**Background**
Hobbyists and teachers use a small single-board computer to run models built from a pin-and-beam building system. They need a table-top ball launcher robot, sold as a complete kit, that shows what the computer can do and can be rebuilt into other models. It is used indoors, at home and at shows.

**Goals**
- Fire one 16.5 mm ball per command and land it at least 250 mm from the muzzle, on the same table.
- Hold six balls and fire them all within 5 s.
- Run four motors and read five sensors in later builds.
- The motor unit must work in other models and report its output angle to 2° or better.
- Boards stay in view from the sides. The computer's sockets and memory card stay within reach.

**Constraints**
- Volume: 3,000 kits a year.
- Size, cables included: 300 mm long, 180 mm wide, 220 mm high.
- Mass: 700 g at most, ready to run.
- Supply: 12 V, 12 W in normal firing, from common household cells or an outside 12 V pack. Cells are reachable only with a tool.
- It must not tip under 3 N pressed down at the muzzle.
- Building system: 8 mm hole pitch, 4.8 mm pins and cross axles.
- Computer: 85.6 x 56 mm, two M2.5 mounting holes, 2 x 13 header at 2.54 mm, 5 V and 0.7 A.
- Motor and sensor leads: six-way modular plugs with offset latch.
- Works cost: 90 euros at most, without computer and cells.
- The maker is a small electronics kit firm with its own assembly room, printers and a laser cutter. It can call on regional machine shops, sheet-metal and casting firms, plastics and rubber moulders, board assemblers and catalogue suppliers.

# The design

**What a 250 mm throw asks**

The muzzle sits above the boards, so a ball starts with its underside about 85 mm over the table. It falls for √(2 × 0.085 / 9.81) = 0.13 s and must leave at 1.9 m/s. A geared crank of 8 mm radius at 170 rpm moves at only 0.14 m/s, so energy has to be stored and released.

| Option | For | Against |
|---|---|---|
| Two flywheels | fast | 40 mm wheels need 900 rpm, and a feeder needs a second motor |
| Cocked spring and catch | strong | a spring, a catch and a trigger more |
| Plunger through sprung jaws | one motor; the jaws store, hold and release | jaw force depends on the moulding |

The cost aim settles it. A second motor unit at perhaps 15 euros would take a sixth of the budget, so I take the jaws.

The lips stand 6.7 mm from the centre line and the ball's radius is 8.25 mm, so each lip opens 1.55 mm. I estimate 6.5 N at each lip, which stores 2 × ½ × 6.5 × 1.55 = 10 mJ. A hollow ball with a 1.2 mm wall weighs 0.93 g and needs 3 mJ for 2.6 m/s. A solid one weighs 2.5 g; on the same energy it would leave at 1.6 m/s and land at 210 mm, which is short.

**Crank, link and a plunger that must not lock**

The crank radius is one pitch, 8 mm, and the link is 24 mm long. The plunger runs 8 mm above the crank axis, so the link is level at mid-stroke, where the push begins. The stroke is √(32² − 8²) − √(16² − 8²) = 17 mm. From first touch the plunger advances the ball 8.5 mm. Its widest part passes the lips after 5 mm.

The slant falls on the return: asin(16/24) = 42°. A 16 mm link would stand upright there and jam. The side force tries to cock the plunger, so its guide is 21 mm long. From the reactions at the guide's two ends, it locks above a friction coefficient of about 0.3. A guide 8 mm shorter would lock at 0.17, which dry plastic can reach. The bore is 5.05 mm on a 4.8 mm axle, and greased.

The link runs 16 mm beside the plunger, outside the hub, and a cross axle carries the force across. That offset is the price of a hub with a standard face.

**Motor unit: 48:1 in spur gears**

Pushing the ball takes at most about 9 N: 13 N of lip force times 0.7, an upper bound for wedge and friction. At 8 mm that is 0.07 N m, and I allow 0.14 N m for guide friction.

- The 9 V can motor stalls at 13 mN m and 2 A. Through 4 × 3 × 2 × 2 = 48:1 and six meshes at 0.96, it gives 0.49 N m.
- The board limits current to 1 A, so the crank gets 0.24 N m.
- At 0.14 N m it turns at 170 × (1 − 0.14/0.49) = 121 rpm.
- A blocked plunger at mid-stroke sees 0.24/0.008 = 30 N. The wrist axle then carries 30 × 12.1 mm over a 7.2 mm³ section, 50 MPa. Uncontrolled stall would double that and bend acetal.
- The output tooth carries 27 N on 4.6 mm of face at module 0.9, about 20 MPa.

A catalogue gearmotor has neither pin lugs on the 8 mm grid nor the six-way socket, so the unit is our own: two shells round a carrier. The encoder wheel turns 15 times per crank turn. Its 12 windows give 180 periods; two edges each make 360 counts, or 1°.

**An open case with a grid on top**

A closed box would hide the boards. Two clear plates on four posts leave the sides open. The stack is 6 mm of spacer, two 1.6 mm boards 17 mm apart and an 18 mm regulator: 44.2 mm under a 50 mm post. The 17 mm clears the 15.4 mm USB sockets and their insulating film.

The motor unit is pinned to the top plate. Its arm carries the launcher, so the firing force closes through arm and housing, not through the case.

An open crank could pinch a finger with 30 N at mid-stroke, and harder near the front, where the plunger eye closes on its guide. So a clear guard covers crank, link and plunger eye from the near side, above and below, and a clear plate closes the far side. Each sits on two friction pins in free holes of the arm.

The muzzle is 158 mm ahead of the middle. Feet ending under the plates' corner holes would let about 1.1 N tip it. Splayed feet reaching 74 mm forward would hold 4.4 N with the cells in, but only about 2 N on an outside pack without the battery box. So the front feet reach 100 mm. With the cells in, the centre of mass is about 12 mm ahead of the middle and 5.9 N × 88 / 58 = 9.0 N is needed; without the box it is about 25 mm ahead, and 3.5 N × 75 / 58 = 4.5 N is needed. A three-hole beam on one rear foot offers a raised free hole for additions.

**Cells**

| Option | Result |
|---|---|
| 9 V block | too much internal resistance for 1.7 A peaks |
| Six AA | under 6 V left during a stall; the 5 V regulator needs 7 V |
| Eight C | about 0.9 kg in all, over the limit |
| Eight AA | 184 g; about 7.5 V left at 1.3 V a cell |

Eight AA cells go in a flat box on two deck beams, opposite the motor unit. Two screws close it.

**Materials and processes**

| Pieces | Material | Process | What it asks |
|---|---|---|---|
| Plates | acrylic | laser | through holes only; pin holes trimmed by the cutting path |
| Beams, connectors, shells, carrier, hub discs, link, cages, battery box | ABS | injection moulding | draft, walls near 1.2 mm, cored pockets |
| Pins, axles, launcher | acetal | injection moulding | side cores for bores |
| Gears | acetal and PA6 in turn | injection moulding | unlike partners in each mesh |
| Plunger | PA6 | injection moulding | parted through its ribs |
| Guard | PC | injection moulding | clear; draft on walls 35 mm deep |
| Balls | ABS | blow moulding | one small hole |
| Boards | FR4 | etched, assembled | – |
| USB film | PC | die cutting | flat outline |
| Posts, screws, motor, jacks, computer, cells | – | bought | – |

Moulding suits 90,000 friction pins a year and cross holes only 0.04 mm tight on their axles. The two case plates share one drawing, as do the two cages and the two hub discs.

**Leads**

One flat six-core cable joins the motor unit to a rear jack: two cores for the motor, two for encoder supply, two for its channels. The battery lead passes a fuse, a slide switch, a tie and a grommet. It plugs in over the board's far edge, where fingers reach. A separate snap lead takes an outside pack, and diodes keep the two sources apart.

The snap lead has no switch. So a second slide switch stands at the near edge of the interface board, where a fingertip reaches it. It opens the enable line of the motors' electronic fuse and cuts them on either supply, whatever the computer does.

**Building and servicing it**

1. Fit jack, sensor board, motor and encoder wheel to the carrier, with all soldering in the open.
2. Press the gear pins into the far shell, lay in the wheels and carrier, close with six screws, and snap on the hub discs.
3. Stack computer and interface board on the lower plate, then posts and top plate.
4. Pin on feet, case, motor unit, arm and battery box.
5. Slide the plunger in from behind, hang the launcher, and add link, guard and magazine.

The memory card pulls out at the front without opening anything.

**Check against the brief**

- One ball per command, thrown 250 mm: to be tested. One crank turn pushes one ball, and the estimate is 340 mm at 2.6 m/s.
- Six balls held: met, one on the tongue and five in the cages. Fired in 5 s: to be tested. Six turns take 3.0 s; the plunger is clear for about 0.27 s a turn and a ball drops in 0.06 s.
- Four motors, five sensors: met in connections, nine jacks; missed for full use. The motors share one 1 A limit, and two under load want 1.1 A. Before release each needs its own 1 A limit, and the inlet and fuses must carry four from an outside pack: 2.2 A under load, up to 4 A stalled, plus the computer. The cells can't feed four: they lose 2.9 V of 10.4 V at 1.7 A, and at 2.9 A would lose over 4 V and leave less than the regulator's 7 V. So with separate limits the board must still keep the motors to 1 A in all on the cells; how it tells the two supplies apart is to be worked out.
- Angle to 2°: met at 1°, counted from the starting position, while the load pushes one way; missed when it reverses. Play in the last two meshes alone then adds 2 × 0.144 mm / 9 mm = 1.8°. Before release a two-channel sensor in the thick part of the neck must read marks on the far hub disc's rim, over the cores of the present encoder; the output wheel itself has only 0.3 mm beside it. The sensor's fit and reading there are still to be checked.
- View and access: met at the sides; the battery box covers much of the top. The card and the plug sockets face open edges; the two ribbon sockets lie under the interface board, and reaching them is still to be tried.
- Size: met, about 260 x 171 x 192 mm with the cable loop.
- Mass: met by estimate, 606 g.
- 12 V: met with fresh cells, 8 × 1.5 V. Below (7 + 2.9) / 8 = 1.24 V a cell a stall starves the regulator, so the motor limit must fall with the cells' voltage. 12 W: missed at the peak, about 12.7 W at 0.14 N m; less over a whole turn, which is to be tested. If the peak counts, which the buyer must say, guide friction has to come down.
- Cells behind a tool: met, two screws.
- 3 N at the muzzle: met by estimate, 9.0 N with the cells in and 4.5 N on an outside pack without the battery box. The pins of the front feet are still to be tried at that load.
- Interfaces, and the motor unit in other models: met, with lugs and hub holes for standard pins and a six-way jack.
- Cost: not costed. One motor, shared pieces and untooled plates serve it; 35 moulded shapes weigh against it. A parts list with the moulds spread over the kits must show 90 euros or less before release.

Weak spots still open:
- A jam near the front of the stroke loads the wrist axle beyond the mid-stroke figure. The force has no ceiling there, so the link needs a part that gives way before the axle.
- The magazine must be loaded with the plunger drawn back, or a ball can hang on its tip. The controller parks it there; how it finds that place after a power cut is to be worked out.
- Plate holes must stay between 4.78 and 4.94 mm for the pins to grip. Trial cuts must show that the laser keeps to this.
- The guard and its plate pull off by hand, like all pinned pieces; the motor switch must be off first. That leaves the pinch hazard, so both need a fastening that only a tool opens.

The changes required before release are not in the model yet: it still has the fixed, shared 1 A motor limit with its present inlet and fuses, the present encoder without the rim sensor, a rigid link, and a guard and plate on friction pins alone.

design.py (build123d, millimetres) builds the pieces and their assembly, and ends with product, the parts list, where each made piece names the folder of its shop programs. Its other words: bodies: what moves as one, the first standing still; joins: how the copies of a body hold; joints: a tree, each at 0 in the pose drawn; holds_by: the pair that keeps a setting, or hand, or load; flexible: thin and springy; loops: pins that close a linkage; couples: gears, screws, belts and cables; followers: pushed along until they touch; cables: drawn only; order: each copy with the way it comes from, and how far; show: about six seconds of the product at work; comes_out: pulls right out; pushed: stays until it is moved on; in_place: wound, tied or threaded where it sits; limbs: a latch, tab or flap that bends as part of its piece; yearly: how many are made in a year; spec: the ratings, loads, sizes and flows of such a product; drives: what moves each axis; tools: tool points with their payload; tolerances: datums, sizes and fits that matter, by piece. Part 1 of 4:

FILE: design.py
"""Brick-built ball launcher: a geared servo on an open computer case cranks a plunger under a curved magazine.

x points to the muzzle, z up; the origin lies on the table under the middle of the case.
Mouldings are drawn as they lie in their moulds, which open along z.
"""

import math
from functools import cache
from itertools import pairwise

from build123d import *


# ---- Building system: beams, pins and cross axles of the Technic standard ----
PITCH = 8
BEAM_W, BEAM_H = 7.4, 7.8
BORE, CBORE, CBORE_H = 4.9, 6.2, 0.8
LIP_ROOM = 0.2  # behind a lip or barb that has clicked in; in a pin hole, a chamfer at both ends gives it and leads the pin in
RUNNING_BORE = 5.05  # where an axle turns or slides
POCKET_W, POCKET_GAP, POCKET_H, POCKET_DRAFT = 5.2, 0.9, 3, 1  # waisted coring between two holes
PIN_D, FREE_PIN_D, PIN_BORE = 4.8, 4.65, 2.9
PIN_RIB_D, PIN_RIB_W = 4.95, 0.8  # friction ribs
COLLAR_D, COLLAR_H, COLLAR_FLAT = 6, 1.8, 2.5
LIP_D, LIP_H, TIP_GAP = 5.5, 0.85, 0.1  # ramped at 45 degrees both ways: on and off with about 20 N
SLIT_W, SLIT_L = 1.5, 6.3
AXLE_D, AXLE_RIB = 4.8, 1.84
CROSS_D, CROSS_RIB = 4.76, 1.8  # cross hole, 0.04 tight on the axle, as the system's precision moulds hold it
LEAD_IN = 0.3
DRAFT, SHUT_OFF = 0.6, 3  # degrees on walls, and where steel shuts on steel
WALL = 1.2

# ---- Feet and case ----
ROW = 4 * PITCH  # outer holes of the plates, from their middle
REAR_SPLAY, FRONT_SPLAY = 45, 53.13
FRONT_REACH = 11  # holes along a front foot's splayed arm, so that it does not tip without the battery box
PLATE_L, PLATE_T, PLATE_R = 86, 4, 4
PLATE_W = 76
POST_X, POST_Y, POST_L, POST_AF, POST_DEPTH, POST_HOLE = 39, 33, 50, 5.5, 8, 3.4  # M3, clearance hole to ISO 273
PLATE_BORE, PLATE_BORE_BAND = 4.88, [-0.1, 0.06]  # always under the pins' ribs; in the smallest hole their slit shanks give 0.02
SPACER_L, SPACER_AF, SPACER_HOLE = 6, 5, 2.9  # M2.5, clearance hole to ISO 273
SPACER_STUD, SPACER_DEPTH = 6, 4.5
SPACERS = [(17.3, 10), (-37.6, -15.6)]  # the computer's two mounting holes
FOOT_Z = BEAM_H / 2
SILL_Z = FOOT_Z + PITCH
FLOOR_Z = SILL_Z + PITCH / 2 + COLLAR_H / 2
ROOF_Z = FLOOR_Z + PLATE_T + POST_L
DECK_Z = ROOF_Z + PLATE_T + COLLAR_H / 2 + PITCH / 2  # middle of what is pinned on the top plate

# ---- Boards ----
BOARD_L, BOARD_W, BOARD_T, BOARD_R = 85.6, 56, 1.6, 1
COMPUTER_Z = FLOOR_Z + PLATE_T + SPACER_L
STACK_H = 17  # clear height between the boards
INTERFACE_Z = COMPUTER_Z + BOARD_T + STACK_H
STANDOFF_AT, STANDOFF_HOLE, STANDOFF_DEPTH = SPACERS[0], 2.7, 7.5  # M2.5, between the boards
HEADER_AT, HEADER_PITCH, HEADER_BASE, HEADER_PIN, HEADER_HOLE = (25.1, -24.5), 2.54, 2.5, 0.64, 1  # 2 x 13 way
USB_AT, USB_SIZE = (-42, -4.4), (17.2, 13.2, 15.4)  # two USB A sockets
VIDEO_AT, VIDEO_AXIS_H = (-4.2, -23), 8.2  # RCA socket
RIBBON_SOCKETS = [(-15, 16), (31.5, 2)]
CARD_SIZE, CARD_X = (32, 24, 2.1), 44  # SD card
JACK_L, JACK_W, JACK_H = 15, 12, 15  # six-way modular jack with an offset latch
MOUTH_L, MOUTH_W, MOUTH_H, MOUTH_Z = 11, 9.7, 6.7, 7.6
LATCH_W, LATCH_Y = 3.2, 2.6
JACK_PINS = [(-13.2 + 2.2 * (k % 2), 1.1 * k - 2.75) for k in range(6)]
JACK_PEGS, JACK_PIN_HOLE, JACK_PEG_HOLE = [(-6, -5), (-6, 5)], 0.9, 2
JACK_TAIL, JACK_PEG_L = 0.7, 1.1  # under the board: the pegs stand on the insulator, and the clipped pins clear it
PORT_CORES = ["M1", "M2", "GND", "+5V", "TACH0", "TACH1"]  # contacts 1 to 6 at both ends of the motor cable, which is wired pin to pin
JACK_PITCH = 13.2
MOTOR_JACKS = [(-46.2, JACK_PITCH * k, 180) for k in (-1.5, -0.5, 0.5, 1.5)]  # mouth x, y and heading
SENSOR_JACKS = [(-2, -28, 270), (-2, 28, 90), *[(45.6, 4 + JACK_PITCH * k, 0) for k in (-1, 0, 1)]]
INLET_PITCH, INLET_HOLE, INLET_H, INLET_W = 2.54, 1.1, 16, 5.6
SNAP_INLET = (-22, 23.5)
BATTERY_INLET, INLET_BEND = (10, 19), 2  # right-angle header, whose plug stands out over the far edge
REGULATOR_AT, REGULATOR_PITCH, REGULATOR_HOLE = (9.6, 6), 1.7, 1.1  # TO-220, five leads
REGULATOR_PINS = [(REGULATOR_PITCH * (k - 2), -3.7 * (k % 2 == 0)) for k in range(5)]
MOTOR_SWITCH_AT, SWITCH_HOLE = (-19.5, -24), 1.4  # cuts the motors on either supply
INSULATOR_AT, INSULATOR_W, INSULATOR_T, INSULATOR_R = (-39.8, USB_AT[1]), 15, 0.5, 1  # covers the USB shell under the interface board
SNAP_AT, SNAP_LEAN, SNAP_PITCH, SNAP_W, SNAP_T = (-20, 46), 52, 12.7, 12.4, 4  # 9 V snap (IEC 6LR61 studs), leaning on the table

BOX_L, BOX_H, BOX_R, BOX_FACET, BOX_EDGE = 88, 21.5, 4, 4, 0.6
BOX_W, BOX_AT, DECK_Y = 114, (-1.5, 30), 2 * PITCH
BOX_FLOOR, SKIRT_H, SKIRT_L = 1.5, 2.6, 8.5
BOX_Z = DECK_Z + BEAM_H / 2
RIM_T, RIM_H, RIM_PLAY = 1, 2.8, 0.2  # locates the cover
CELL_D, CELL_L, CELL_PITCH, CELL_ROWS, ROW_CELLS = 14.3, 50.3, 15, 4, 2  # AA (IEC LR6)
HOLDER_X, HOLDER_W, HOLDER_L, HOLDER_H, HOLDER_FLOOR, HOLDER_END = -4.5, 62, 109, 15, 1.2, 1.5
CONTACT_T, CONTACT_W, BUTTON_H, GUARD_H, SPRING_D, SPRING_WIRE = 0.4, 6, 1, 1.5, (8, 4.8), 0.6
HOLDER_LEADS, HOLDER_LEAD_Z = (-50, -46), 3  # red and black
HOLDER_SCREW_Y, HOLDER_SCREW_D, HOLDER_SCREW_L, HOLDER_PILOT = 36, 2.2, 6.5, 1.7
STUD_D, STUD_L, STUD_CREST, STUD_Y = 4.85, 8.2, 7.3, (-PITCH, 6 * PITCH)
BOX_SCREW_X, BOX_SEAT, INSERT_D, INSERT_L = 39.4, 17.5, 3, 4  # M2 heat-set inserts
GROMMET_AT, GROMMET_HOLE, GROMMET_BORE, GROMMET_D, GROMMET_FLANGE = (37, 30), 5, 3, 8, 1.5
TIE_BUNDLE, TIE_W, TIE_T, TIE_HEAD = 2.6, 2.5, 1, (5, 4.7, 3.6)  # strain relief behind the grommet
SWITCH_AT, SWITCH_SIZE, SWITCH_LEVER, SWITCH_TRAVEL, SWITCH_PITCH = (34.6, -16), (12.7, 6.9, 8), (4, 3, 4), 4, 4.7
FUSE_D, FUSE_T, FUSE_PITCH, FUSE_WIRE = 9, 3, 5.1, 0.5  # radial resettable fuses
CELL_FUSE_AT, FUSE_BEND = (34.8, -32, BOX_FLOOR + FUSE_T / 2), 6

# ---- Servo: x along it, y up, z across, from the motor's axis ----
SERVO_AT = (PITCH, -ROW - 2 * PITCH, DECK_Z + 3 * PITCH)
HUB_X, HUB_Y = 8 * PITCH, -2 * PITCH
DRUM_R, DRUM_EDGE = 18, 1.5
CORNER_R = WALL / 2  # on the shells' edges, and in the corners between their walls
DRUM_Z, CHEEK_Z, NECK_Z, NOSE_Z, BAND_Z = 19, 15, 11.2, 3.8, 8  # half widths
NECK_R, NECK_END, RECESS_R = 11.6, 58, 12.3
BELLY_Y, BACK_X, BULGE_R, BAND_END = -19.9, -20, 9.8, 12
CHEEK = [(BACK_X, 1), (BACK_X, -15), (-15, BELLY_Y), (40, BELLY_Y), (13, 12.3), (0, 1)]
NECK_ROOT = [(12.8, -8), (12.8, BELLY_Y + 0.3), (19.5, HUB_Y - NECK_R)]
TAB_BOX, TAB_Z, TAB_R, TAB_EDGE = (-30, -11, -19, 1), 10.5, 4, 1.8
SOCKET_X, SOCKET_Y, SOCKET_H, SOCKET_BEVEL, SERVO_JACK_L = -32, 1.8, 18.4, (2.5, 1.4), 13.4
BAND_RIBS, BAND_RIB_W, BAND_RIB_H = range(58, 110, 12), 2, 0.3  # degrees round the drum
LOWER_LUG = [(PITCH * k, -3 * PITCH) for k in (-1, 0, 1)]
LUG_WEB = (-14.4, 11.2)  # joins the lower lug to the belly
LUG_POCKET = [(-13.4, -20.9), (-12.1, -23.2), (-10.4, -20.9)]
UPPER_LUG = [(HUB_X - PITCH * k, 0) for k in (3, 2, 1)]
SHORT_SCREWS = [(19.8, 0.2), (20.9, -25), (52, HUB_Y + 9), (52, HUB_Y - 9)]
LONG_SCREWS = [(-16, 12), (-9.8, -17.2)]
EAR_R, EAR_Z, SEAT_Z = 2.5, 14, 9.5
SCREW_D, SCREW_HEAD_HOLE, SCREW_HOLE, SCREW_PILOT, SCREW_BOSS_D, HEAD_BOSS_D = 1.7, 3.4, 1.9, 1.35, 3.4, 5.2
CARRIER_FLOOR = 1.5
MOTOR_D, MOTOR_L, MOTOR_BOSS_D, MOTOR_SHAFT_D, MOTOR_SHAFT_L = 32, 17, 6, 2, 7.5
MOTOR_SCREW_R, MOTOR_SCREW_ANGLE, MOTOR_TAB_R = 12, 115, 10
MOTOR_Z = CARRIER_FLOOR - BAND_Z
HUB_D, HUB_BACK, HUB_FACE = 24, 4.3, 11.3
HUB_CORE_R, HUB_CORE_D, HUB_RECESS_D, HUB_SLOT_W = 8.3, 4.4, 10.1, 3.4
BEARING_D, BEARING_BOSS_D, BEARING_Z, JOURNAL_PLAY, CRANK_PLAY = 7.5, 9.5, 6.35, 0.2, 0.15  # a greased bush on each shell, inside its hub disc
SPIGOT_AF, SPIGOT_Z = 6.4, 9.7
GATE_R, GATE_ROOM = 2.5, 0.6  # the gate lies on a spigot's end, toward a corner; a hub disc leaves that much room over it for the stub
BARB_H, BARB_W, BARB_Z = 0.25, 1.8, 8.4  # on the spigots, for the hub discs' windows
CATCH_END, CATCH_L, CATCH_W, CATCH_Z, CATCH_H = 5, 6, 2.6, 2.1, 0.5  # the servo jack's snap-in catches

# ---- Gear train, 48:1 ----
# Each gear is its teeth, module and profile shift
PINION, IDLER, WHEEL_1, ENCODER = (10, 0.4, 0.3), (30, 0.4, -0.3), (40, 0.4, -0.3), (32, 0.4, -0.3)
PINION_2, WHEEL_2 = (9, 0.6, 0.35), (27, 0.6, -0.35)
PINION_3, WHEEL_3 = (10, 0.75, 0.35), (20, 0.75, -0.35)
PINION_4, LAST_IDLER, OUTPUT = (10, 0.9, 0.3), (13, 0.9, 0.1), (20, 0.9, -0.1)
PRESSURE_ANGLE, BACKLASH = 20, 0.16  # degrees; modules
GEAR_PIN_D, GEAR_BORE, GEAR_WAIST, GEAR_HUB_D = 2, 2.15, 2.12, 4
PIN_BOSS_D, PIN_TIGHT, PIN_LOOSE, PIN_SEAT, PIN_LEAD_IN = 4, 1.98, 2.14, 2.8, 0.4  # each pin is shut in at both ends
WHEEL_1_HUB, WHEEL_2_HUB, CARRIER_PIN_L = -10.2, -6, 10  # the hubs stop short of the far shell, whose bosses hold the pins square
STAGE_1, STAGE_2, STAGE_3, STAGE_4, ENCODER_FACE = (-11.5, -9), (-7.8, -3.8), (3.8, 7.8), (-2.3, 2.3), (-12.8, -11.4)
END_PLAY, PIN_END = 0.2, 10
WHEEL_1_Y, ENCODER_ANGLE, WINDOWS, WINDOW_R = -10, 185, 12, (3.2, 5)
SENSOR_BOARD_L, SENSOR_BOARD_W, SENSOR_BOARD_T, SENSOR_BOARD_R, SENSOR_BOARD_AT = 14, 9.4, 1, 0.5, (-5.8, -10.2)
SENSOR_WIRES, SENSOR_WIRE_HOLE, SENSOR_CORES = [(0.6 + 1.5 * k, -3.4) for k in range(4)], 0.6, ["GND", "TACH1", "+5V", "TACH0"]
SENSOR_GUIDE_H, SENSOR_GRIP = 2.8, 0.08  # the board is pressed into two slotted guides
FORK_AT, FORK_SIZE, FORK_GAP = (-2.8, -0.6), (4.2, 5.8, 5.2), 3  # optical fork on that board

# ---- Crank, link and plunger ----
CRANK_R, CRANK_ANGLE, LINK_L = PITCH, 102, 3 * PITCH
FREE_COLLAR_H = 0.7
EYE_L, EYE_FLOOR = 12, 5.3
EYE_NECK_D = 6.7  # leaves a wall that fills round the cross hole
PLUNGER_L, PLUNGER_NOSE = 5.5 * PITCH, 0.9  # its long bevel lifts a ball that has not quite dropped
ARM_HOLES = 11

# ---- Launcher: x along the plunger, z up, from under the arm's last hole ----
BARREL_BACK, BARREL_FRONT, BARREL_W = -4, 9.5, 11
GUIDE_BACK, GUIDE_D = -12, 7.3  # tail of the barrel, whose parallel, greased bore keeps the plunger from cocking under the slanting link
JAW_IN, JAW_T, JAW_TOP, JAW_BOTTOM, JAW_KNEE, JAW_TIP = 8.6, 1.5, 3.2, -5.7, 25.5, 30
JAW_ROOT, JAW_RAMP, JAW_LIP = 6.3, 26.4, (29, 6.7)
JAW_PANELS = [(JAW_KNEE, 1.2), (15.5, 2.4)]  # front end and top of the two steps of the raised panel
WING_X, WING_H = (-9.8, -4.1), 4.4
WING = [(0.5, BARREL_W / 2 - 0.5), (WING_X[1] - 0.3, 11.2), (WING_X[1] - 0.3, 14), (-7.6, 14), (-7.6, 10.5), (BARREL_BACK + 0.5, BARREL_W / 2 - 0.5)]
WING_SLEEVE = [(WING_X[0], 0), (WING_X[0], 3.6), (-8.4, 3.6), (-8.2, 3.3), (-8, 3.6), (-6.6, 3.6), (-6.4, 3.3), (-6.2, 3.6), (-5.2, 3.6), (WING_X[1], 3.2), (WING_X[1], 0)]
JAW_PISTON = [(4.3, 0), (4.3, 1.7), (7.6, 1.7), (7.6, 1), (12.4, 1), (12.4, 1.5), (14, 1.5), (14, 0.9), (24, 0.6), (24, 0)]  # turned ornament along each jaw
KEEL_W = 9
BELLY_W, BELLY_AXIS, BELLY_COLLAR = 10.2, -6.9, 1.6  # round chamber on the keel
TONGUE_Z, TONGUE_TIP = -10.85, 29.3
TONGUE_TOP = [(BARREL_FRONT, 0), (BARREL_FRONT + 0.5, -10), (17, TONGUE_Z), (TONGUE_TIP, TONGUE_Z)]
KEEL_BOTTOM = [(TONGUE_TIP - 0.1, -12.5), (25, -12.6), (24, -13.2), (19, -13.2), (17, -12.6), (13, -13.6),
               (3.4, -15.6), (1.6, -15.6), (0.5, -15), (-1.5, -12), (BARREL_BACK + 0.3, -12), (BARREL_BACK + 0.1, 0)]
KEEL_NOTCHES, FIN_POCKET_X, KEEL_POCKET = (4, 6.9, 9.8, 12.7), 1.1, (7, 6.6)

# ---- Magazine cage: x forward, y up, from its pin hole ----
CAGE_BEND, CAGE_HALF = 22.5, 3
SHANK_D, SHANK_L, STUB_L, SHANK_POCKETS = 7.2, 12, 7.6, (5.7, 9.4)
BACK_WALL, FRONT_WALL, RAIL_T, BACK_L, RAIL_L = 10.3, 29.6, 2, 19.6, 16.8
BACK_LOWER = [(2.6, 0), (2.6, -11.4), (4.3, -11.6), (8.6, -BACK_L), (BACK_WALL, -BACK_L)]
BACK_UPPER = [(BACK_WALL, -BACK_L), (8.6, -BACK_L), (7.6, -17.8), (5.2, -17.4), (5.4, -14), (4.3, -11.6), (2.6, -11.4)]  # as its twin below the bend
BACK_POCKETS = [[(5.9, -11.4), (9.2, -17.6), (9.2, -11.4)], [(5.2, -5.8), (9.2, -5.8), (9.2, 1.6), (5.6, 0.8)]]
BACK_UPPER_POCKET = [(5.2, -4.3), (9.2, -4.3), (9.2, -12.9), (6, -12.9), (5.2, -11)]
TOOTH_PITCH, TOOTH_W, TOOTH_H, TEETH = 4, 1.7, 1.8, 10
END_BLOCK, END_BLOCK_IN, BACK_TIP_R = (4.6, 2.3, 4.8), 0.7, 0.8  # at each end of the rail: across, along and half width
ARCH_IN, ARCH_T, ARCH_KNEE, ARCH_KINK = 9, 1.6, 24, 2.7
NEAR_RIBS, NEAR_RIB_W = [(8.5, False), (1.6, True), (15.6, True)], 4.4  # place along the spine; above the bend
FAR_RIBS, FAR_RIB_W = [(15.8, False), (2.3, False), (8.8, True)], 5.2
SLEEVE_AF = 6.8
BALL_D, BALL_VENT = 16.5, 2
BALL_WALL = 1.2
LOADED_X = 24

# ---- Guard over crank, link and plunger eye, in the servo's coordinates ----
GUARD_AT, GUARD_SIZE = (79.6, -12.1), (73.2, 36.6)  # of its rim
GUARD_RIM, GUARD_FACE, GUARD_SEAT = -12.5, 22, 2 * PITCH - BEAM_H / 2
GUARD_PIN_X, GUARD_PLATE_X = (6 * PITCH, 14 * PITCH), (8 * PITCH, 11 * PITCH)  # free holes of the near and the far arm beam
GUARD_WEBS = [(44.2, 1, -29.5, 5.3, 12.6), (109, 1, -29.5, -13, GUARD_RIM), *[(x, 4, 3, 5.4, GUARD_SEAT) for x in GUARD_PIN_X]]  # x, thickness, y from and to, tip
GUARD_PLATE = [(52, -30), (110, -30), (110, -13), (99, -13), (99, 6), (52, 6)]  # steps down under the cross block

UP = (Align.CENTER, Align.CENTER, Align.MIN)
DOWN = (Align.CENTER, Align.CENTER, Align.MAX)


def polar(r, angle, about=(0, 0)):
    return about[0] + r * math.cos(math.radians(angle)), about[1] + r * math.sin(math.radians(angle))


def heading(a, b):
    return math.degrees(math.atan2(b[1] - a[1], b[0] - a[0]))


def apex(a, ra, b, rb):
    """The point ra from a and rb from b, left of the way from a to b."""
    d = math.dist(a, b)
    return polar(ra, heading(a, b) + math.degrees(math.acos((ra**2 + d**2 - rb**2) / (2 * ra * d))), a)


def centres(a, b):
    """Centre distance of two gears."""
    return a[1] * ((a[0] + b[0]) / 2 + a[2] + b[2])


OUTPUT_AT = (HUB_X, HUB_Y)
LAST_IDLER_AT = (HUB_X - centres(OUTPUT, LAST_IDLER), HUB_Y)
WHEEL_3_AT = (LAST_IDLER_AT[0] - centres(LAST_IDLER, PINION_4), HUB_Y)
WHEEL_2_AT = (WHEEL_3_AT[0] - centres(WHEEL_3, PINION_3), HUB_Y)
WHEEL_1_AT = (WHEEL_2_AT[0] - math.sqrt(centres(WHEEL_2, PINION_2) ** 2 - (WHEEL_1_Y - HUB_Y) ** 2), WHEEL_1_Y)
IDLER_AT = apex((0, 0), centres(PINION, IDLER), WHEEL_1_AT, centres(IDLER, WHEEL_1))
ENCODER_AT = polar(centres(PINION, ENCODER), ENCODER_ANGLE)
JOURNAL_D, HUB_RECESS_Z, HUB_FLOOR = BEARING_D - JOURNAL_PLAY, BEARING_Z + CRANK_PLAY, SPIGOT_Z + GATE_ROOM
CARRIER_PIN_END = CARRIER_PIN_L + 0.1 - MOTOR_Z
MOTOR_SCREWS = [polar(MOTOR_SCREW_R, MOTOR_SCREW_ANGLE + a) for a in (0, 180)]
PLATE_HOLES = [(PITCH * i, PITCH * j) for j in range(-4, 5) for i in range(-4, 5) if 4 in (abs(i), abs(j)) or j == 0]
POSTS = [(i * POST_X, j * POST_Y) for i in (-1, 1) for j in (-1, 1)]
HEADER_PINS = [(HEADER_AT[0] + HEADER_PITCH * (6 - k // 2), HEADER_AT[1] + HEADER_PITCH * (0.5 - k % 2)) for k in range(26)]


# ---- Sketches and features that many pieces share ----


def polygon(points, plane=Plane.XY):
    with BuildSketch(plane) as sketch:
        with BuildLine():
            Polyline(*points, close=True)
        face = make_face(mode=Mode.PRIVATE).face()
        add(face if face.normal_at().Z > 0 else -face)
    return sketch.sketch


def discs(points, d, z=0):
    with BuildSketch(Plane.XY.offset(z)) as sketch:
        with Locations(*points):
            Circle(d / 2)
    return sketch.sketch


def oblong(length, width, plane=Plane.XY, at=(0, 0), r=0):
    with BuildSketch(plane) as sketch:
        with Locations(at):
            RectangleRounded(length, width, r) if r else Rectangle(length, width)
    return sketch.sketch


def cross(plane, d=CROSS_D, rib=CROSS_RIB):
    """Section of a cross axle, or of its hole."""
    with BuildSketch(plane) as sketch:
        Rectangle(d + 1, rib)
        Rectangle(rib, d + 1)
        Circle(d / 2, mode=Mode.INTERSECT)
    return sketch.sketch


def pin_bores(points, middle=0, d=BORE):
    """Feature: standard pin holes along z, counterbored and chamfered at both ends."""
    seat, lean = BEAM_H / 2 - CBORE_H, math.tan(math.radians(DRAFT))
    half = [(0, BEAM_H / 2), (CBORE / 2, BEAM_H / 2), (CBORE / 2 - CBORE_H * lean, seat), (d / 2 + LIP_ROOM, seat), (d / 2, seat - LIP_ROOM)]
    with BuildPart(mode=Mode.PRIVATE) as bore:
        revolve(polygon([*half, (d / 2 - seat * lean, 0), *((r, -z) for r, z in half[::-1])], Plane.XZ), Axis.Z)
    with Locations(*[(*at, middle) for at in points]):
        add(bore.part, mode=Mode.SUBTRACT)


def waists(points, z):
    """Feature: the waisted pockets between the holes of a beam, down from its face z."""
    with BuildSketch(Plane.XY.offset(z)) as sketch:
        for a, b in pairwise(points):
            with Locations(Location(polar(PITCH / 2, heading(a, b), a), heading(a, b))):
                Rectangle(PITCH / 3, POCKET_W)
        with Locations(*points):
            Circle((PITCH - POCKET_GAP) / 2, mode=Mode.SUBTRACT)
    extrude(sketch.sketch, amount=-POCKET_H, taper=POCKET_DRAFT, mode=Mode.SUBTRACT)


def lead_ins(points, d, z, way, size=LEAD_IN):
    """Feature: chamfers at the mouths of round holes that open at z, up (1) or down (-1)."""
    with Locations(*[Plane(origin=(*at, z), z_dir=(0, 0, -way)) for at in points]):
        Cone(d / 2 + size, d / 2 - size, 2 * size, align=UP, mode=Mode.SUBTRACT)


def cross_lead_in(mouth):
    """Feature: the chamfer of a cross hole that opens along the z of that plane."""
    loft([cross(mouth, CROSS_D + 2 * LEAD_IN, CROSS_RIB + 2 * LEAD_IN), cross(mouth.offset(-2 * LEAD_IN), CROSS_D - 2 * LEAD_IN, CROSS_RIB - 2 * LEAD_IN)],
         ruled=True, mode=Mode.SUBTRACT)


def cross_hole(at=(0, 0)):
    """Feature: a cross hole along z, tightest where the mould's two pins meet."""
    for way in (1, -1):
        middle = Plane(origin=at, x_dir=(1, 0, 0), z_dir=(0, 0, way))
        extrude(cross(middle), amount=BEAM_H / 2, taper=-DRAFT, mode=Mode.SUBTRACT)
        cross_lead_in(middle.offset(BEAM_H / 2))


def line_of(count, start=(0, 0), angle=0):
    return [polar(PITCH * k, angle, start) for k in range(count)]


def beam(holes, knees=(), crosses=(), pivots=()):
    """A beam through the holes, bent at the numbered knees; an axle sits fast in the crosses and turns in the pivots."""
    corners = [holes[k] for k in (0, *knees, -1)]
    with BuildPart() as part:
        with BuildSketch():
            for a, b in pairwise(corners):
                with Locations(Location(polar(math.dist(a, b) / 2, heading(a, b), a), heading(a, b))):
                    SlotCenterToCenter(math.dist(a, b), BEAM_W)
        extrude(amount=BEAM_H / 2, taper=DRAFT)
        waists(holes, BEAM_H / 2)
        mirror(about=Plane.XY)
        pin_bores([p for k, p in enumerate(holes) if k not in (*crosses, *pivots)])
        for k in pivots:
            pin_bores([holes[k]], d=RUNNING_BORE)
        for k in crosses:
            cross_hole(holes[k])
    return part.part


# ---- Beams ----


def foot_holes(splay, count=7):
    return line_of(3, (-2 * PITCH, 0))[:2] + line_of(count, angle=splay)


def make_rear_foot():
    return beam(foot_holes(REAR_SPLAY), knees=[2])


def make_front_foot():
    return beam(foot_holes(FRONT_SPLAY, FRONT_REACH), knees=[2])


def make_short_beam():
    return beam(line_of(3))


def make_cross_beam():
    return beam(line_of(9, (-ROW, 0)))


def make_arm_beam():
    return beam(line_of(ARM_HOLES))


def make_link():
    return beam(line_of(4) + [(LINK_L, PITCH)], knees=[3], crosses=[0], pivots=[3])


# ---- Pins and axles, along x ----


def snap_end(end, d, bore_from):
    """Feature: a slit tube with two lips, from x = 0 to the face x = end of the last beam."""
    way, tip, r, rise = math.copysign(1, end), abs(end) - TIP_GAP, PIN_D / 2, (LIP_D - PIN_D) / 2
    crest, nose = tip - LIP_H + rise, rise + 0.1
    lip = [(crest - 2 * rise, 0), (crest - 2 * rise, r - 2 * rise), (crest, r), (tip - nose, r), (tip, r - nose), (tip, 0)]
    revolve(polygon([(0, 0), (0, d / 2), (way * crest, d / 2), (way * crest, 0)]), Axis.X)
    for y in (rise, -rise):  # each lip is a crescent of the pin's own radius, which lies evenly in the bore when closed
        revolve(polygon([(way * x, y + out) for x, out in lip]), Axis((0, y, 0), (1, 0, 0)))
    add(pin_core(way * bore_from, way * (tip + 1)), mode=Mode.SUBTRACT)
    extrude(oblong(2 * SLIT_L, SLIT_W, at=(way * tip, 0), r=SLIT_W / 3), amount=LIP_D, both=True, mode=Mode.SUBTRACT)


def pin_core(start, end):
    """The drafted bore of a pin."""
    with BuildPart() as core:
        revolve(polygon([(start, 0), (start, PIN_BORE / 2), (end, PIN_BORE / 2 + abs(end - start) * math.tan(math.radians(DRAFT))), (end, 0)]), Axis.X)
    return core.part


def collar(x0, x1):
    """Feature: the stop collar of a pin, with a flat on top that leaves the gate's stub 0.6 of room in a counterbore."""
    revolve(polygon([(x0, PIN_D / 2 - 0.3), (x0, COLLAR_D / 2), (x1, COLLAR_D / 2), (x1, PIN_D / 2 - 0.3)]), Axis.X)
    extrude(oblong(x1 - x0, COLLAR_D, Plane.XY.offset(COLLAR_FLAT), ((x0 + x1) / 2, 0)), amount=COLLAR_D, mode=Mode.SUBTRACT)


def friction_ribs(x0, x1):
    """Feature: four low ribs that grip in the bore."""
    with BuildSketch(Plane.YZ.offset(x0)) as ribs:
        with PolarLocations(PIN_D / 2, 4, 45):
            Rectangle(0.6, PIN_RIB_W)
        Circle(PIN_RIB_D / 2, mode=Mode.INTERSECT)
    extrude(ribs.sketch, amount=x1 - x0)


def axle_length(x0, x1, nose=0.5, d=AXLE_D, rib=AXLE_RIB):
    """A length of cross axle with chamfered ends."""
    with BuildPart() as part:
        extrude(cross(Plane.YZ.offset(x0), d + 1, rib), amount=x1 - x0)
        revolve(polygon([(x0, 0), (x0, d / 2 - 0.5), (x0 + 0.5, d / 2), (x1 - nose, d / 2), (x1, d / 2 - 0.5), (x1, 0)]), Axis.X, mode=Mode.INTERSECT)
    return part.part


def make_friction_pin():
    with BuildPart() as pin:
        snap_end(PITCH, PIN_D, 0)
        collar(0, COLLAR_H / 2)
        friction_ribs(COLLAR_H / 2, PITCH - 2)
        mirror(about=Plane.YZ)
    return pin.part


def make_long_pin():
    """Three beams long, with its collar after the first."""
    with BuildPart() as pin:
        snap_end(2 * PITCH, PIN_D, 0)
        snap_end(-PITCH, PIN_D, 0)
        collar(-CBORE_H, CBORE_H)
        friction_ribs(CBORE_H, 2 * PITCH - 2)
        friction_ribs(2 - PITCH, -CBORE_H)
    return pin.part


def make_axle_pin():
    with BuildPart() as pin:
        snap_end(PITCH, PIN_D, WALL)
        collar(0, COLLAR_H / 2)
        friction_ribs(COLLAR_H / 2, PITCH - 2)
        add(axle_length(TIP_GAP - PITCH, 0.6))
    return pin.part


def make_crank_pin():
    """An axle pin without ribs, which turns freely."""
    with BuildPart() as pin:
        snap_end(BEAM_H, FREE_PIN_D, WALL)
        collar(0, FREE_COLLAR_H)
        add(axle_length(TIP_GAP - PITCH, 0.6))
    return pin.part


def make_long_axle():
    return axle_length(-1.5 * PITCH, 1.5 * PITCH)


def make_plunger():
    return axle_length(0, PLUNGER_L, PLUNGER_NOSE)


# ---- Connectors ----


def make_bracket():
    """Two pin holes along z and a cross hole along y."""
    with BuildPart() as part:
        with BuildSketch():
            SlotCenterPoint((PITCH, 0), (0, 0), BEAM_W)
            with Locations((2 * PITCH, 0)):
                Rectangle(BEAM_H, BEAM_W)
        extrude(amount=BEAM_H / 2, taper=DRAFT)
        waists(line_of(2), BEAM_H / 2)
        mirror(about=Plane.XY)
        with BuildSketch(Plane.XZ):
            SlotCenterPoint((PITCH / 2, 0), (2 * PITCH - 0.2, 0), BEAM_H)
        extrude(amount=BEAM_W, both=True, mode=Mode.INTERSECT)
        pin_bores(line_of(2))
        extrude(cross(Plane.XZ.shift_origin((2 * PITCH, 0, 0))), amount=BEAM_W, both=True, mode=Mode.SUBTRACT)
        cross_lead_in(Plane.XZ.shift_origin((2 * PITCH, 0, 0)).offset(BEAM_W / 2))
    return part.part


def make_cross_block():
    """A pin hole along z, and below it a cross hole along x between two cheeks."""
    with BuildPart() as part:
        with BuildSketch():
            Circle(BEAM_W / 2)
            Rectangle(BEAM_W, PITCH + BEAM_H / 2, align=(Align.CENTER, Align.MAX))
        extrude(amount=BEAM_H / 2, taper=DRAFT)
        with BuildSketch(Plane.YZ):  # round waist between the cheeks
            with Locations((-PITCH - 1, 1.8)):
                Rectangle(PITCH + 2.6, BEAM_H, align=(Align.CENTER, Align.MIN))
            with Locations((-PITCH, 0)):
                RectangleRounded(CROSS_RIB + 2.2, BEAM_H - 1, 1.2, mode=Mode.SUBTRACT)
        extrude(amount=BEAM_W / 2 - WALL, both=True, mode=Mode.SUBTRACT)
        mirror(about=Plane.XY)
        with BuildSketch(Plane.YZ):
            SlotCenterPoint((0, 0), (0.2 - PITCH, 0), BEAM_H)
        extrude(amount=BEAM_W, both=True, mode=Mode.INTERSECT)
        pin_bores([(0, 0)])
        extrude(cross(Plane.YZ.shift_origin((0, -PITCH, 0))), amount=BEAM_W, both=True, mode=Mode.SUBTRACT)
        cross_lead_in(Plane.ZY.shift_origin((0, -PITCH, 0)).offset(BEAM_W / 2))
    return part.part


def make_plunger_eye():
    """A cross hole along z for the wrist axle, and a socket along x for the plunger."""
    with BuildPart() as part:
        extrude(discs([(0, 0)], BEAM_W - 0.2), amount=BEAM_H / 2, taper=DRAFT)
        mirror(about=Plane.XY)
        flange = [(EYE_L - 1.4, EYE_NECK_D / 2), (EYE_L - 1.4, BEAM_W / 2), (EYE_L, BEAM_W / 2), (EYE_L, 0)]
        revolve(polygon([(0, 0), (0, EYE_NECK_D / 2), *flange]), Axis.X)
        cross_hole()
        extrude(cross(Plane.YZ.offset(EYE_FLOOR)), amount=EYE_L, mode=Mode.SUBTRACT)
        cross_lead_in(Plane.YZ.offset(EYE_L))
    return part.part


def make_bush():
    """Along x"""
    with BuildPart() as part:
        revolve(polygon([(0, 0), (0, EYE_NECK_D / 2), (2.5, EYE_NECK_D / 2), (2.5, BEAM_W / 2 - 0.1), (BEAM_H / 2, BEAM_W / 2 - 0.1), (BEAM_H / 2, 0)]), Axis.X)
        mirror(about=Plane.YZ)
        extrude(cross(Plane.YZ), amount=BEAM_H, both=True, mode=Mode.SUBTRACT)
        cross_lead_in(Plane.YZ.offset(BEAM_H / 2))
    return part.part


def make_spine_sleeve():
    """Faceted axle joiner, along x."""
    with BuildPart() as part:
        with BuildSketch(Plane.YZ):
            RegularPolygon(SLEEVE_AF / 2, 10, major_radius=False)
        extrude(amount=PITCH, both=True)
        for x in (-PITCH / 2, 0, PITCH / 2):
            revolve(polygon([(x, SLEEVE_AF / 2 - 0.1), (x - 0.6, SLEEVE_AF / 2 + 0.5), (x + 0.6, SLEEVE_AF / 2 + 0.5)]), Axis.X, mode=Mode.SUBTRACT)
        extrude(cross(Plane.YZ), amount=PITCH, both=True, mode=Mode.SUBTRACT)
        for end in (Plane.YZ, Plane.ZY):
            cross_lead_in(end.offset(PITCH))
    return part.part


# ---- Servo: shells and carrier ----


def cheek_outline(inset=0):
    """The raised part of a shell, over the first wheel."""
    with BuildSketch() as sketch:
        add(polygon(CHEEK))
        fillet(sketch.vertices().sort_by(Axis.X)[-1], BULGE_R)
        if inset:
            offset(amount=-inset, kind=Kind.INTERSECTION)
    return sketch.sketch


def neck_outline(inset=0):
    with BuildSketch() as sketch:
        add(polygon([*NECK_ROOT, (HUB_X, HUB_Y - NECK_R), (HUB_X, HUB_Y + NECK_R), (NECK_ROOT[0][0], HUB_Y + NECK_R)]))
        with Locations(OUTPUT_AT):
            Circle(NECK_R)
        if inset:
            offset(amount=-inset, kind=Kind.INTERSECTION)
    return sketch.sketch


def level_edges(edges, z):
    """Those of the edges that lie at that height."""
    return edges.filter_by(lambda edge: all(abs((edge @ t).Z - z) < 0.001 for t in (0, 0.5, 1)))


@cache
def shell_form(inset):
    """The stepped body of a shell, so far inside its skin. Wherever two of its walls meet, the inside corner is rounded."""
    nose_z, neck_z, cheek_z = NOSE_Z - inset, NECK_Z - inset, CHEEK_Z - inset
    with BuildPart() as drum:
        extrude(discs([(0, 0)], 2 * (DRUM_R - inset)), amount=DRUM_Z - inset, taper=DRAFT)
        fillet(drum.faces().sort_by(Axis.Z)[-1].edges(), max(DRUM_EDGE - inset, CORNER_R))
    with BuildPart() as cheek:
        extrude(cheek_outline(inset), amount=cheek_z, taper=DRAFT)
        fillet(cheek.faces().sort_by(Axis.Z)[-1].edges(), CORNER_R)
    with BuildPart() as form:
        extrude(neck_outline(inset), amount=neck_z, taper=DRAFT)
        if not inset:
            fillet(level_edges(form.edges(), neck_z), CORNER_R)
        bores([OUTPUT_AT], 2 * (RECESS_R + inset), nose_z, DRUM_Z)
        step = [(NECK_END - inset, nose_z), (2 * HUB_X, nose_z), (2 * HUB_X, DRUM_Z), (NECK_END - inset - 0.3, DRUM_Z)]
        extrude(polygon(step, Plane.XZ), amount=HUB_X, both=True, mode=Mode.SUBTRACT)
        nose = level_edges(form.edges(), nose_z).sort_by(Axis.X)
        if inset:
            fillet(level_edges(form.edges(), neck_z) + nose[1:], CORNER_R)
        else:
            fillet(nose[:3], CORNER_R)
        for body, foot in ((cheek.part, neck_z), (drum.part, cheek_z)):
            add(body)
            if not inset:
                fillet(level_edges(form.edges(Select.NEW), foot), CORNER_R)
    return form.part


def band_zone():
    """Where the carrier's grey band stands between the two shells."""
    end = BAND_END + BAND_Z * math.tan(math.radians(SHUT_OFF))
    with BuildPart() as zone:
        extrude(polygon([(-HUB_X, -BAND_Z), (BAND_END, -BAND_Z), (end, 0), (BAND_END, BAND_Z), (-HUB_X, BAND_Z)], Plane.XZ), amount=HUB_X, both=True)
    return zone.part


def lower_lug():
    (x0, y), _, (x1, _) = LOWER_LUG
    with BuildPart() as lug:
        with BuildSketch(Plane.XY.offset(BAND_Z)) as outline:
            add(polygon([(-15, BELLY_Y - 0.1), (x0 - 2.6, y - BEAM_W / 2), (x1 + BEAM_W / 2, y - BEAM_W / 2), (x1 + BEAM_W / 2, BELLY_Y - 0.1)]))
            fillet(outline.vertices().group_by(Axis.Y)[0], BEAM_W / 2 - 0.2)
        extrude(amount=BEAM_H / 2, taper=DRAFT)
        waists(LOWER_LUG, BAND_Z + BEAM_H / 2)
        mirror(about=Plane.XY.offset(BAND_Z))
        extrude(oblong(LUG_WEB[1] - LUG_WEB[0], 1, Plane.XY.offset(BAND_Z), (sum(LUG_WEB) / 2, BELLY_Y)), amount=BEAM_H / 2, taper=DRAFT)
        extrude(polygon(LUG_POCKET, Plane.XY.offset(BAND_Z + BEAM_H / 2)), amount=-2, taper=POCKET_DRAFT, mode=Mode.SUBTRACT)
        pin_bores(LOWER_LUG, BAND_Z)
    return lug.part


def upper_lug():
    """Half of the beam on the neck."""
    with BuildPart() as lug:
        with BuildSketch():
            SlotCenterPoint(UPPER_LUG[1], UPPER_LUG[0], BEAM_W)
            with Locations((UPPER_LUG[1][0], 0)):
                Rectangle(2 * PITCH + BEAM_W, -HUB_Y - NECK_R + 0.8, align=(Align.CENTER, Align.MAX))
        extrude(amount=BEAM_H / 2, taper=DRAFT)
        waists(UPPER_LUG, BEAM_H / 2)
        pin_bores(UPPER_LUG)
    return lug.part


def lug_root(x0, x1, wall_y, z, side):
    """Feature: the fillet from x0 to x1 in which a lug's face z meets a drafted wall; side is the lug's, along y."""
    y, reach = wall_y - side * z * math.tan(math.radians(DRAFT)), CORNER_R - 0.02
    with BuildSketch(Plane.YZ.offset(x0 + 0.1)) as section:
        with Locations((y + side * reach / 3, z + reach / 3)):
            Rectangle(CORNER_R + 0.1, CORNER_R + 0.1)
        with Locations((y + side * reach, z + reach)):
            Circle(CORNER_R, mode=Mode.SUBTRACT)
    extrude(section.sketch, amount=x1 - x0 - 0.2)


def bosses(points, d, z0, z1):
    """Feature: drafted bosses with their tips at z0 and their roots at z1."""
    for at in points:
        revolve(polygon([(0, z0), (d / 2, z0), (d / 2 + abs(z1 - z0) * math.tan(math.radians(DRAFT)), z1), (0, z1)], Plane.XZ).moved(Pos(at)), Axis((*at, 0), (0, 0, 1)))


def bores(points, d, z0, z1):
    """Feature: cored holes with their ends at z0, opening toward z1."""
    with BuildPart(mode=Mode.PRIVATE) as pins:
        bosses(points, d, z0, z1)
    add(pins.part, mode=Mode.SUBTRACT)


def socket_tab():
    """A shell's cover over the socket block."""
    x0, y0, x1, y1 = TAB_BOX
    with BuildPart() as tab:
        with BuildSketch(Plane.XY.offset(BAND_Z)) as outline:
            add(polygon([(x0, y0), (x1, y0), (x1, y1 - 0.2), (x0, y1 - 0.2)]))
            fillet(outline.vertices().group_by(Axis.Y)[-1].sort_by(Axis.X)[0], TAB_R)
        extrude(amount=TAB_Z - BAND_Z, taper=SHUT_OFF)
        fillet(tab.faces().sort_by(Axis.Z)[-1].edges().sort_by(Axis.Y)[0], TAB_EDGE)
    return tab.part


@cache
def bare_shell():
    """What the two shells have in common, open toward -z."""
    with BuildPart() as shell:
        add(shell_form(0))
        add(socket_tab())
        with BuildSketch(Plane.XY.offset(BAND_Z)):  # ear for the top screw
            SlotCenterPoint(polar(DRUM_R + 0.5, heading((0, 0), LONG_SCREWS[0])), LONG_SCREWS[0], 2 * EAR_R)
        extrude(amount=EAR_Z - BAND_Z, taper=DRAFT)
        add(upper_lug())
        lug_root(UPPER_LUG[0][0] - BEAM_W / 2, NECK_END, HUB_Y + NECK_R, BEAM_H / 2, 1)
        add(shell_form(WALL), mode=Mode.SUBTRACT)
        add(band_zone(), mode=Mode.SUBTRACT)
        add(lower_lug())
        lug_root(*LUG_WEB, BELLY_Y, BAND_Z + BEAM_H / 2, -1)
        bosses([OUTPUT_AT], BEARING_BOSS_D, BEARING_Z, NOSE_Z - 0.3)
        fillet(level_edges(shell.edges(Select.NEW), NOSE_Z), CORNER_R / 2)
        extrude(discs([OUTPUT_AT], BEARING_D), amount=NECK_Z, mode=Mode.SUBTRACT)
        lead_ins([OUTPUT_AT], BEARING_D, NOSE_Z - WALL, -1)
    return shell.part


def make_near_shell():
    """The shell on the screws' side."""
    with BuildPart() as shell:
        add(bare_shell())
        bosses(SHORT_SCREWS[:1], HEAD_BOSS_D, 0, CHEEK_Z - 0.9)
        bosses(SHORT_SCREWS[1:], SCREW_BOSS_D + WALL, 0, NECK_Z - 0.9)
        bosses(LONG_SCREWS[1:], HEAD_BOSS_D, BAND_Z, CHEEK_Z - 0.9)
        bosses([WHEEL_1_AT], PIN_BOSS_D, BAND_Z, CHEEK_Z - 0.6)
        bosses([WHEEL_2_AT, WHEEL_3_AT], PIN_BOSS_D, BAND_Z, NECK_Z - 0.6)
        bosses([LAST_IDLER_AT], PIN_BOSS_D, STAGE_4[1] + END_PLAY, NECK_Z - 0.6)
        bores(SHORT_SCREWS + LONG_SCREWS, SCREW_HEAD_HOLE, SEAT_Z, CHEEK_Z + CORNER_R)
        bores(SHORT_SCREWS + LONG_SCREWS, SCREW_HOLE, SEAT_Z, 0)
        bores(SHORT_SCREWS[1:], SCREW_BOSS_D + 0.1, 1, 0)  # seats for the far shell's spigots
        bores([WHEEL_2_AT, WHEEL_3_AT, LAST_IDLER_AT], PIN_LOOSE, PIN_END + 0.1, 0)
        bores([WHEEL_1_AT], PIN_LOOSE, CHEEK_Z - 0.9, 0)
        lead_ins([WHEEL_1_AT, WHEEL_2_AT, WHEEL_3_AT], PIN_LOOSE, BAND_Z, -1, PIN_LEAD_IN)
        lead_ins([LAST_IDLER_AT], PIN_LOOSE, STAGE_4[1] + END_PLAY, -1, PIN_LEAD_IN)
    return shell.part


def make_far_shell():
    """The shell on the gears' side: all wheels but the encoder's are laid into it, on pins that are pressed home in it"""
    seats = [([IDLER_AT], STAGE_1[0], CARRIER_PIN_END, DRUM_Z), ([WHEEL_1_AT], WHEEL_1_HUB, CHEEK_Z - 1, CHEEK_Z),
             ([WHEEL_2_AT, WHEEL_3_AT], WHEEL_2_HUB, PIN_END, NECK_Z), ([LAST_IDLER_AT], STAGE_4[0], PIN_END, NECK_Z)]
    with BuildPart() as shell:
        add(bare_shell())
        bosses(SHORT_SCREWS[:1], SCREW_BOSS_D - 0.2, 0, CHEEK_Z - 0.9)
        bosses(SHORT_SCREWS[1:], SCREW_BOSS_D, -0.9, NECK_Z - 0.9)  # spigots for the near shell
        chamfer(shell.edges().group_by(Axis.Z)[0], LEAD_IN)
        bosses(LONG_SCREWS[1:], SCREW_BOSS_D, BAND_Z, CHEEK_Z - 0.9)
        bores(SHORT_SCREWS, SCREW_PILOT - 0.1, BAND_Z, -1)
        bores(LONG_SCREWS, SCREW_PILOT, EAR_Z - 0.9, BAND_Z)
        for points, hub, floor, skin in seats:
            bosses(points, PIN_BOSS_D, END_PLAY - hub, skin - 0.6)
            extrude(discs(points, PIN_TIGHT), amount=floor, mode=Mode.SUBTRACT)
            bores(points, GEAR_PIN_D, floor - PIN_SEAT, 0)  # guides the pin into its seat
            lead_ins(points, GEAR_PIN_D, END_PLAY - hub, -1)
        bosses([ENCODER_AT], PIN_BOSS_D, END_PLAY - ENCODER_FACE[0], DRUM_Z - 0.6)
        bores([ENCODER_AT], PIN_LOOSE, DRUM_Z - 2, 0)
        lead_ins([ENCODER_AT], PIN_LOOSE, END_PLAY - ENCODER_FACE[0], -1, PIN_LEAD_IN)
        mirror(shell.part, about=Plane.XZ, mode=Mode.REPLACE)
    return shell.part


def carrier_room():
    """The motor's room in the carrier, open toward the neck."""
    with BuildPart() as room:
        with BuildSketch(Plane.XY.offset(-BAND_Z - 1)):
            Circle(DRUM_R - WALL)
            add(polygon([(BACK_X + WALL, 1), (BACK_X + WALL, -14.4), (-14.4, BELLY_Y + WALL), (DRUM_R, BELLY_Y + WALL), (DRUM_R, 1)]))
            with Locations(LONG_SCREWS[1]):
                Circle(EAR_R - 0.3, mode=Mode.SUBTRACT)
        extrude(amount=BAND_Z + 1 - MOTOR_Z, taper=DRAFT)
    return room.part.mirror(Plane.XY)


def socket_room():
    """Side core for the jack in the socket block."""
    with BuildPart() as room:
        extrude(oblong(JACK_H + 0.22, JACK_W + 0.22, Plane.YZ.offset(SOCKET_X), (SOCKET_Y, 0)), amount=SERVO_JACK_L, taper=DRAFT)
        extrude(oblong(JACK_H + 0.22 + 2 * LEAD_IN, JACK_W + 0.22 + 2 * LEAD_IN, Plane.YZ.offset(SOCKET_X), (SOCKET_Y, 0)), amount=2 * LEAD_IN, taper=45)
        extrude(oblong(JACK_H - 3, JACK_W - 3, Plane.YZ.offset(SOCKET_X + SERVO_JACK_L), (SOCKET_Y, 0)), amount=4.6, taper=DRAFT)
    return room.part

def make_carrier():
    """Grey band with the socket block; its floor carries the motor, the encoder wheel and the sensor board, whose fork keeps that wheel on its pin."""
    (x, y), (ear_x, ear_y), (bevel_h, bevel_w), top = SENSOR_BOARD_AT, LONG_SCREWS[0], SOCKET_BEVEL, SOCKET_Y + SOCKET_H / 2
    boss_z, mouth, slot = STAGE_1[1] + END_PLAY, -BAND_Z - SENSOR_GUIDE_H, (SENSOR_BOARD_T - SENSOR_GRIP) / 2
    with BuildPart() as carrier:
        with BuildSketch():
            Circle(DRUM_R)
            add(polygon([*CHEEK[:3], (DRUM_R, BELLY_Y), (DRUM_R, 1)]))
            with Locations((ear_x + 3, ear_y - 3)):
                RectangleRounded(6 + 2 * EAR_R + 0.4, 6 + 2 * EAR_R + 0.4, EAR_R)
            with Locations((SOCKET_X, SOCKET_Y)):
                Rectangle(-SOCKET_X - 10, SOCKET_H, align=(Align.MIN, Align.CENTER))
            with Locations(*[Location(polar(DRUM_R, angle), angle) for angle in BAND_RIBS]):
                Rectangle(2 * BAND_RIB_H, BAND_RIB_W)
        extrude(amount=BAND_Z, taper=DRAFT)
        bevel = polygon([(top - bevel_h, BAND_Z), (top, BAND_Z - bevel_w), (top, BAND_Z)], Plane.YZ.offset(SOCKET_X))
        extrude(bevel, amount=ear_x - EAR_R - 0.2 - SOCKET_X, mode=Mode.SUBTRACT)
        mirror(about=Plane.XY)
        add(band_zone(), mode=Mode.INTERSECT)
        add(carrier_room(), mode=Mode.SUBTRACT)
        add(socket_room(), mode=Mode.SUBTRACT)
        for side in (1, -1):  # windows for the jack's catches, under the shells' tabs
            window = oblong(CATCH_L / 2 + 0.3, CATCH_W + 0.5, Plane.XY.offset(side * BAND_Z), (SOCKET_X + CATCH_END + CATCH_L / 4, SOCKET_Y - JACK_H / 2 + CATCH_Z))
            extrude(window, amount=-side * BAND_Z / 2, mode=Mode.SUBTRACT)
        bosses([IDLER_AT, ENCODER_AT], PIN_BOSS_D, boss_z, -BAND_Z)
        for end in (-1, 1):  # guides for the sensor board's ends
            extrude(oblong(2.4, 3.4, Plane.XY.offset(-BAND_Z), (x + end * SENSOR_BOARD_L / 2, y + SENSOR_BOARD_T / 2)), amount=-SENSOR_GUIDE_H)
        half = [(slot, -BAND_Z), (slot, mouth + LEAD_IN), (slot + LEAD_IN, mouth)]
        section = polygon([(y + SENSOR_BOARD_T / 2 + u, z) for u, z in half + [(-u, z) for u, z in half[::-1]]], Plane.YZ.offset(x))
        extrude(section, amount=SENSOR_BOARD_L / 2 + 0.1, both=True, mode=Mode.SUBTRACT)
        for points, d in (([(0, 0)], MOTOR_BOSS_D + 0.1), (MOTOR_SCREWS, 2.3), ([IDLER_AT], PIN_LOOSE), ([ENCODER_AT], PIN_TIGHT), ([(-16.6, -5)], 3)):
            extrude(discs(points, d, MOTOR_Z), amount=-3, mode=Mode.SUBTRACT)
        lead_ins([(0, 0)], MOTOR_BOSS_D + 0.1, MOTOR_Z, 1)
        lead_ins([IDLER_AT], PIN_LOOSE, boss_z, -1, PIN_LEAD_IN)
        lead_ins([ENCODER_AT], PIN_TIGHT, boss_z, -1)
        for end in (-1, 1):
            bores(LONG_SCREWS, SCREW_HOLE, 0, end * BAND_Z)
    return carrier.part


# ---- Servo: gears, drawn at their own height across it ----


def teeth(gear, z):
    """Involute outline with a tooth on +x."""
    count, module, shift = gear
    alpha = math.radians(PRESSURE_ANGLE)
    pitch_r = module * count / 2
    base_r, tip_r, root_r = pitch_r * math.cos(alpha), pitch_r + module * (1 + shift), pitch_r - module * (1.25 - shift)
    involute = lambda a: math.tan(a) - a
    half = lambda r: math.degrees((math.pi / 2 + 2 * shift * math.tan(alpha) - BACKLASH / 2) / count + involute(alpha) - involute(math.acos(min(base_r / r, 1))))
    start_r = max(base_r, root_r)
    flank = [start_r, (start_r + tip_r) / 2, tip_r]
    with BuildSketch(Plane.XY.offset(z)) as sketch:
        edges = []
        for k in range(count):
            at = lambda r, side, k=k: polar(r, 360 * k / count + side * half(r))
            for side in (-1, 1):
                edges.append(Edge.make_three_point_arc(*(at(r, side) for r in flank)))
                if start_r > root_r:
                    edges.append(Edge.make_line(at(root_r, side), at(start_r, side)))
            edges.append(Edge.make_line(at(tip_r, -1), at(tip_r, 1)))
            edges.append(Edge.make_line(at(root_r, 1), at(root_r, -1, k + 1)))
        make_face(edges)
    return sketch.sketch


def toothed(gear, z0, z1, draft=0):
    """Feature: a ring of teeth from z0 to z1."""
    extrude(teeth(gear, z0), amount=z1 - z0, dir=(0, 0, 1), taper=draft)


def dish(d0, d1, z, depth):
    """Feature: a ring-shaped recess that thins a wheel's web."""
    revolve(polygon([(d0 / 2, z), (d0 / 2 + 0.2, z + depth), (d1 / 2 - 0.2, z + depth), (d1 / 2, z)], Plane.XZ), Axis.Z, mode=Mode.SUBTRACT)


def shaft_hole(mouth, d=GEAR_BORE, way=-1):
    """Feature: a plain bore, with a lead-in at z = mouth."""
    Cylinder(d / 2, 2 * DRUM_Z, mode=Mode.SUBTRACT)
    lead_ins([(0, 0)], d, mouth, way)


def long_shaft_hole(mouth, waist):
    """Feature: a bore that two drafted pins form, meeting at z = waist."""
    for way in (1, -1):
        bores([(0, 0)], GEAR_WAIST, waist, way * DRUM_Z)
    lead_ins([(0, 0)], GEAR_WAIST + 0.1, mouth, -1)


def make_motor_pinion():
    """The ends of its teeth are bevelled, so that they find their way into the idler's."""
    (count, module, shift), tip, back = PINION, ENCODER_FACE[0] - 0.7, STAGE_1[1] + 0.4
    r = module * (count / 2 + 1 + shift)
    with BuildPart() as gear:
        toothed(PINION, tip, back)
        revolve(polygon([(r - 0.6, tip), (r + 0.1, tip), (r + 0.1, tip + 0.7)], Plane.XZ), Axis.Z, mode=Mode.SUBTRACT)
        shaft_hole(back, MOTOR_SHAFT_D - 0.1, 1)  # the shaft's knurl cuts into it
    return gear.part


def make_first_idler():
    with BuildPart() as gear:
        toothed(IDLER, *STAGE_1)
        dish(GEAR_HUB_D + 0.4, 8.6, STAGE_1[0], 1)
        shaft_hole(STAGE_1[0])
    return gear.part


def make_encoder_wheel():
    inner, outer = WINDOW_R
    with BuildPart() as gear:
        toothed(ENCODER, *ENCODER_FACE)
        bosses([(0, 0)], GEAR_HUB_D, STAGE_1[1], ENCODER_FACE[1])
        with BuildSketch(Plane.XY.offset(ENCODER_FACE[0])):
            with PolarLocations(0, WINDOWS):
                add(polygon([polar(r, side * 90 / WINDOWS) for r, side in ((inner, -1), (outer, -1), (outer, 1), (inner, 1))]))
        extrude(amount=ENCODER_FACE[1] - ENCODER_FACE[0], mode=Mode.SUBTRACT)
        shaft_hole(ENCODER_FACE[0])
    return gear.part


def make_first_wheel():
    with BuildPart() as gear:
        toothed(WHEEL_1, *STAGE_1)
        toothed(PINION_2, STAGE_1[1], STAGE_2[1] + 0.4, DRAFT)
        bosses([(0, 0)], GEAR_HUB_D - 0.1, BAND_Z - END_PLAY, STAGE_2[1])
        dish(GEAR_HUB_D + 0.8, 12.6, STAGE_1[0], 1)
        bores([(0, 0)], PIN_BOSS_D + 1.4, WHEEL_1_HUB, STAGE_1[0])
        long_shaft_hole(WHEEL_1_HUB, STAGE_2[1])
    return gear.part


def make_second_wheel():
    with BuildPart() as gear:
        toothed(WHEEL_2, *STAGE_2)
        extrude(discs([(0, 0)], 10.2, STAGE_2[1]), amount=-STAGE_2[1], taper=SHUT_OFF)
        toothed(PINION_3, 0, BAND_Z - END_PLAY)
        dish(GEAR_HUB_D + 0.4, 11.6, STAGE_2[0], 2)
        dish(GEAR_HUB_D + 0.4, 7.6, STAGE_2[0], 6.4)
        bores([(0, 0)], PIN_BOSS_D + 1.4, WHEEL_2_HUB, STAGE_2[0])
        long_shaft_hole(WHEEL_2_HUB, 0)
    return gear.part


def make_third_wheel():
    with BuildPart() as gear:
        toothed(WHEEL_3, *STAGE_3)
        toothed(PINION_4, STAGE_4[0] - 0.3, STAGE_3[0])
        bosses([(0, 0)], GEAR_HUB_D, WHEEL_2_HUB, STAGE_4[0])
        dish(GEAR_HUB_D + 0.4, 10, STAGE_3[1], -2.2)
        long_shaft_hole(WHEEL_2_HUB, 0)
    return gear.part


def make_last_idler():
    with BuildPart() as gear:
        toothed(LAST_IDLER, *STAGE_4)
        dish(GEAR_HUB_D, 7.4, STAGE_4[0], 1.5)
        dish(GEAR_HUB_D, 7.4, STAGE_4[1], -1.5)
        shaft_hole(STAGE_4[0])
    return gear.part


def four_flats(flats, d, z):
    """Section of a spigot of the output wheel, or of its socket."""
    with BuildSketch(Plane.XY.offset(z)) as section:
        Circle(d / 2)
        Rectangle(flats, flats, mode=Mode.INTERSECT)
    return section.sketch
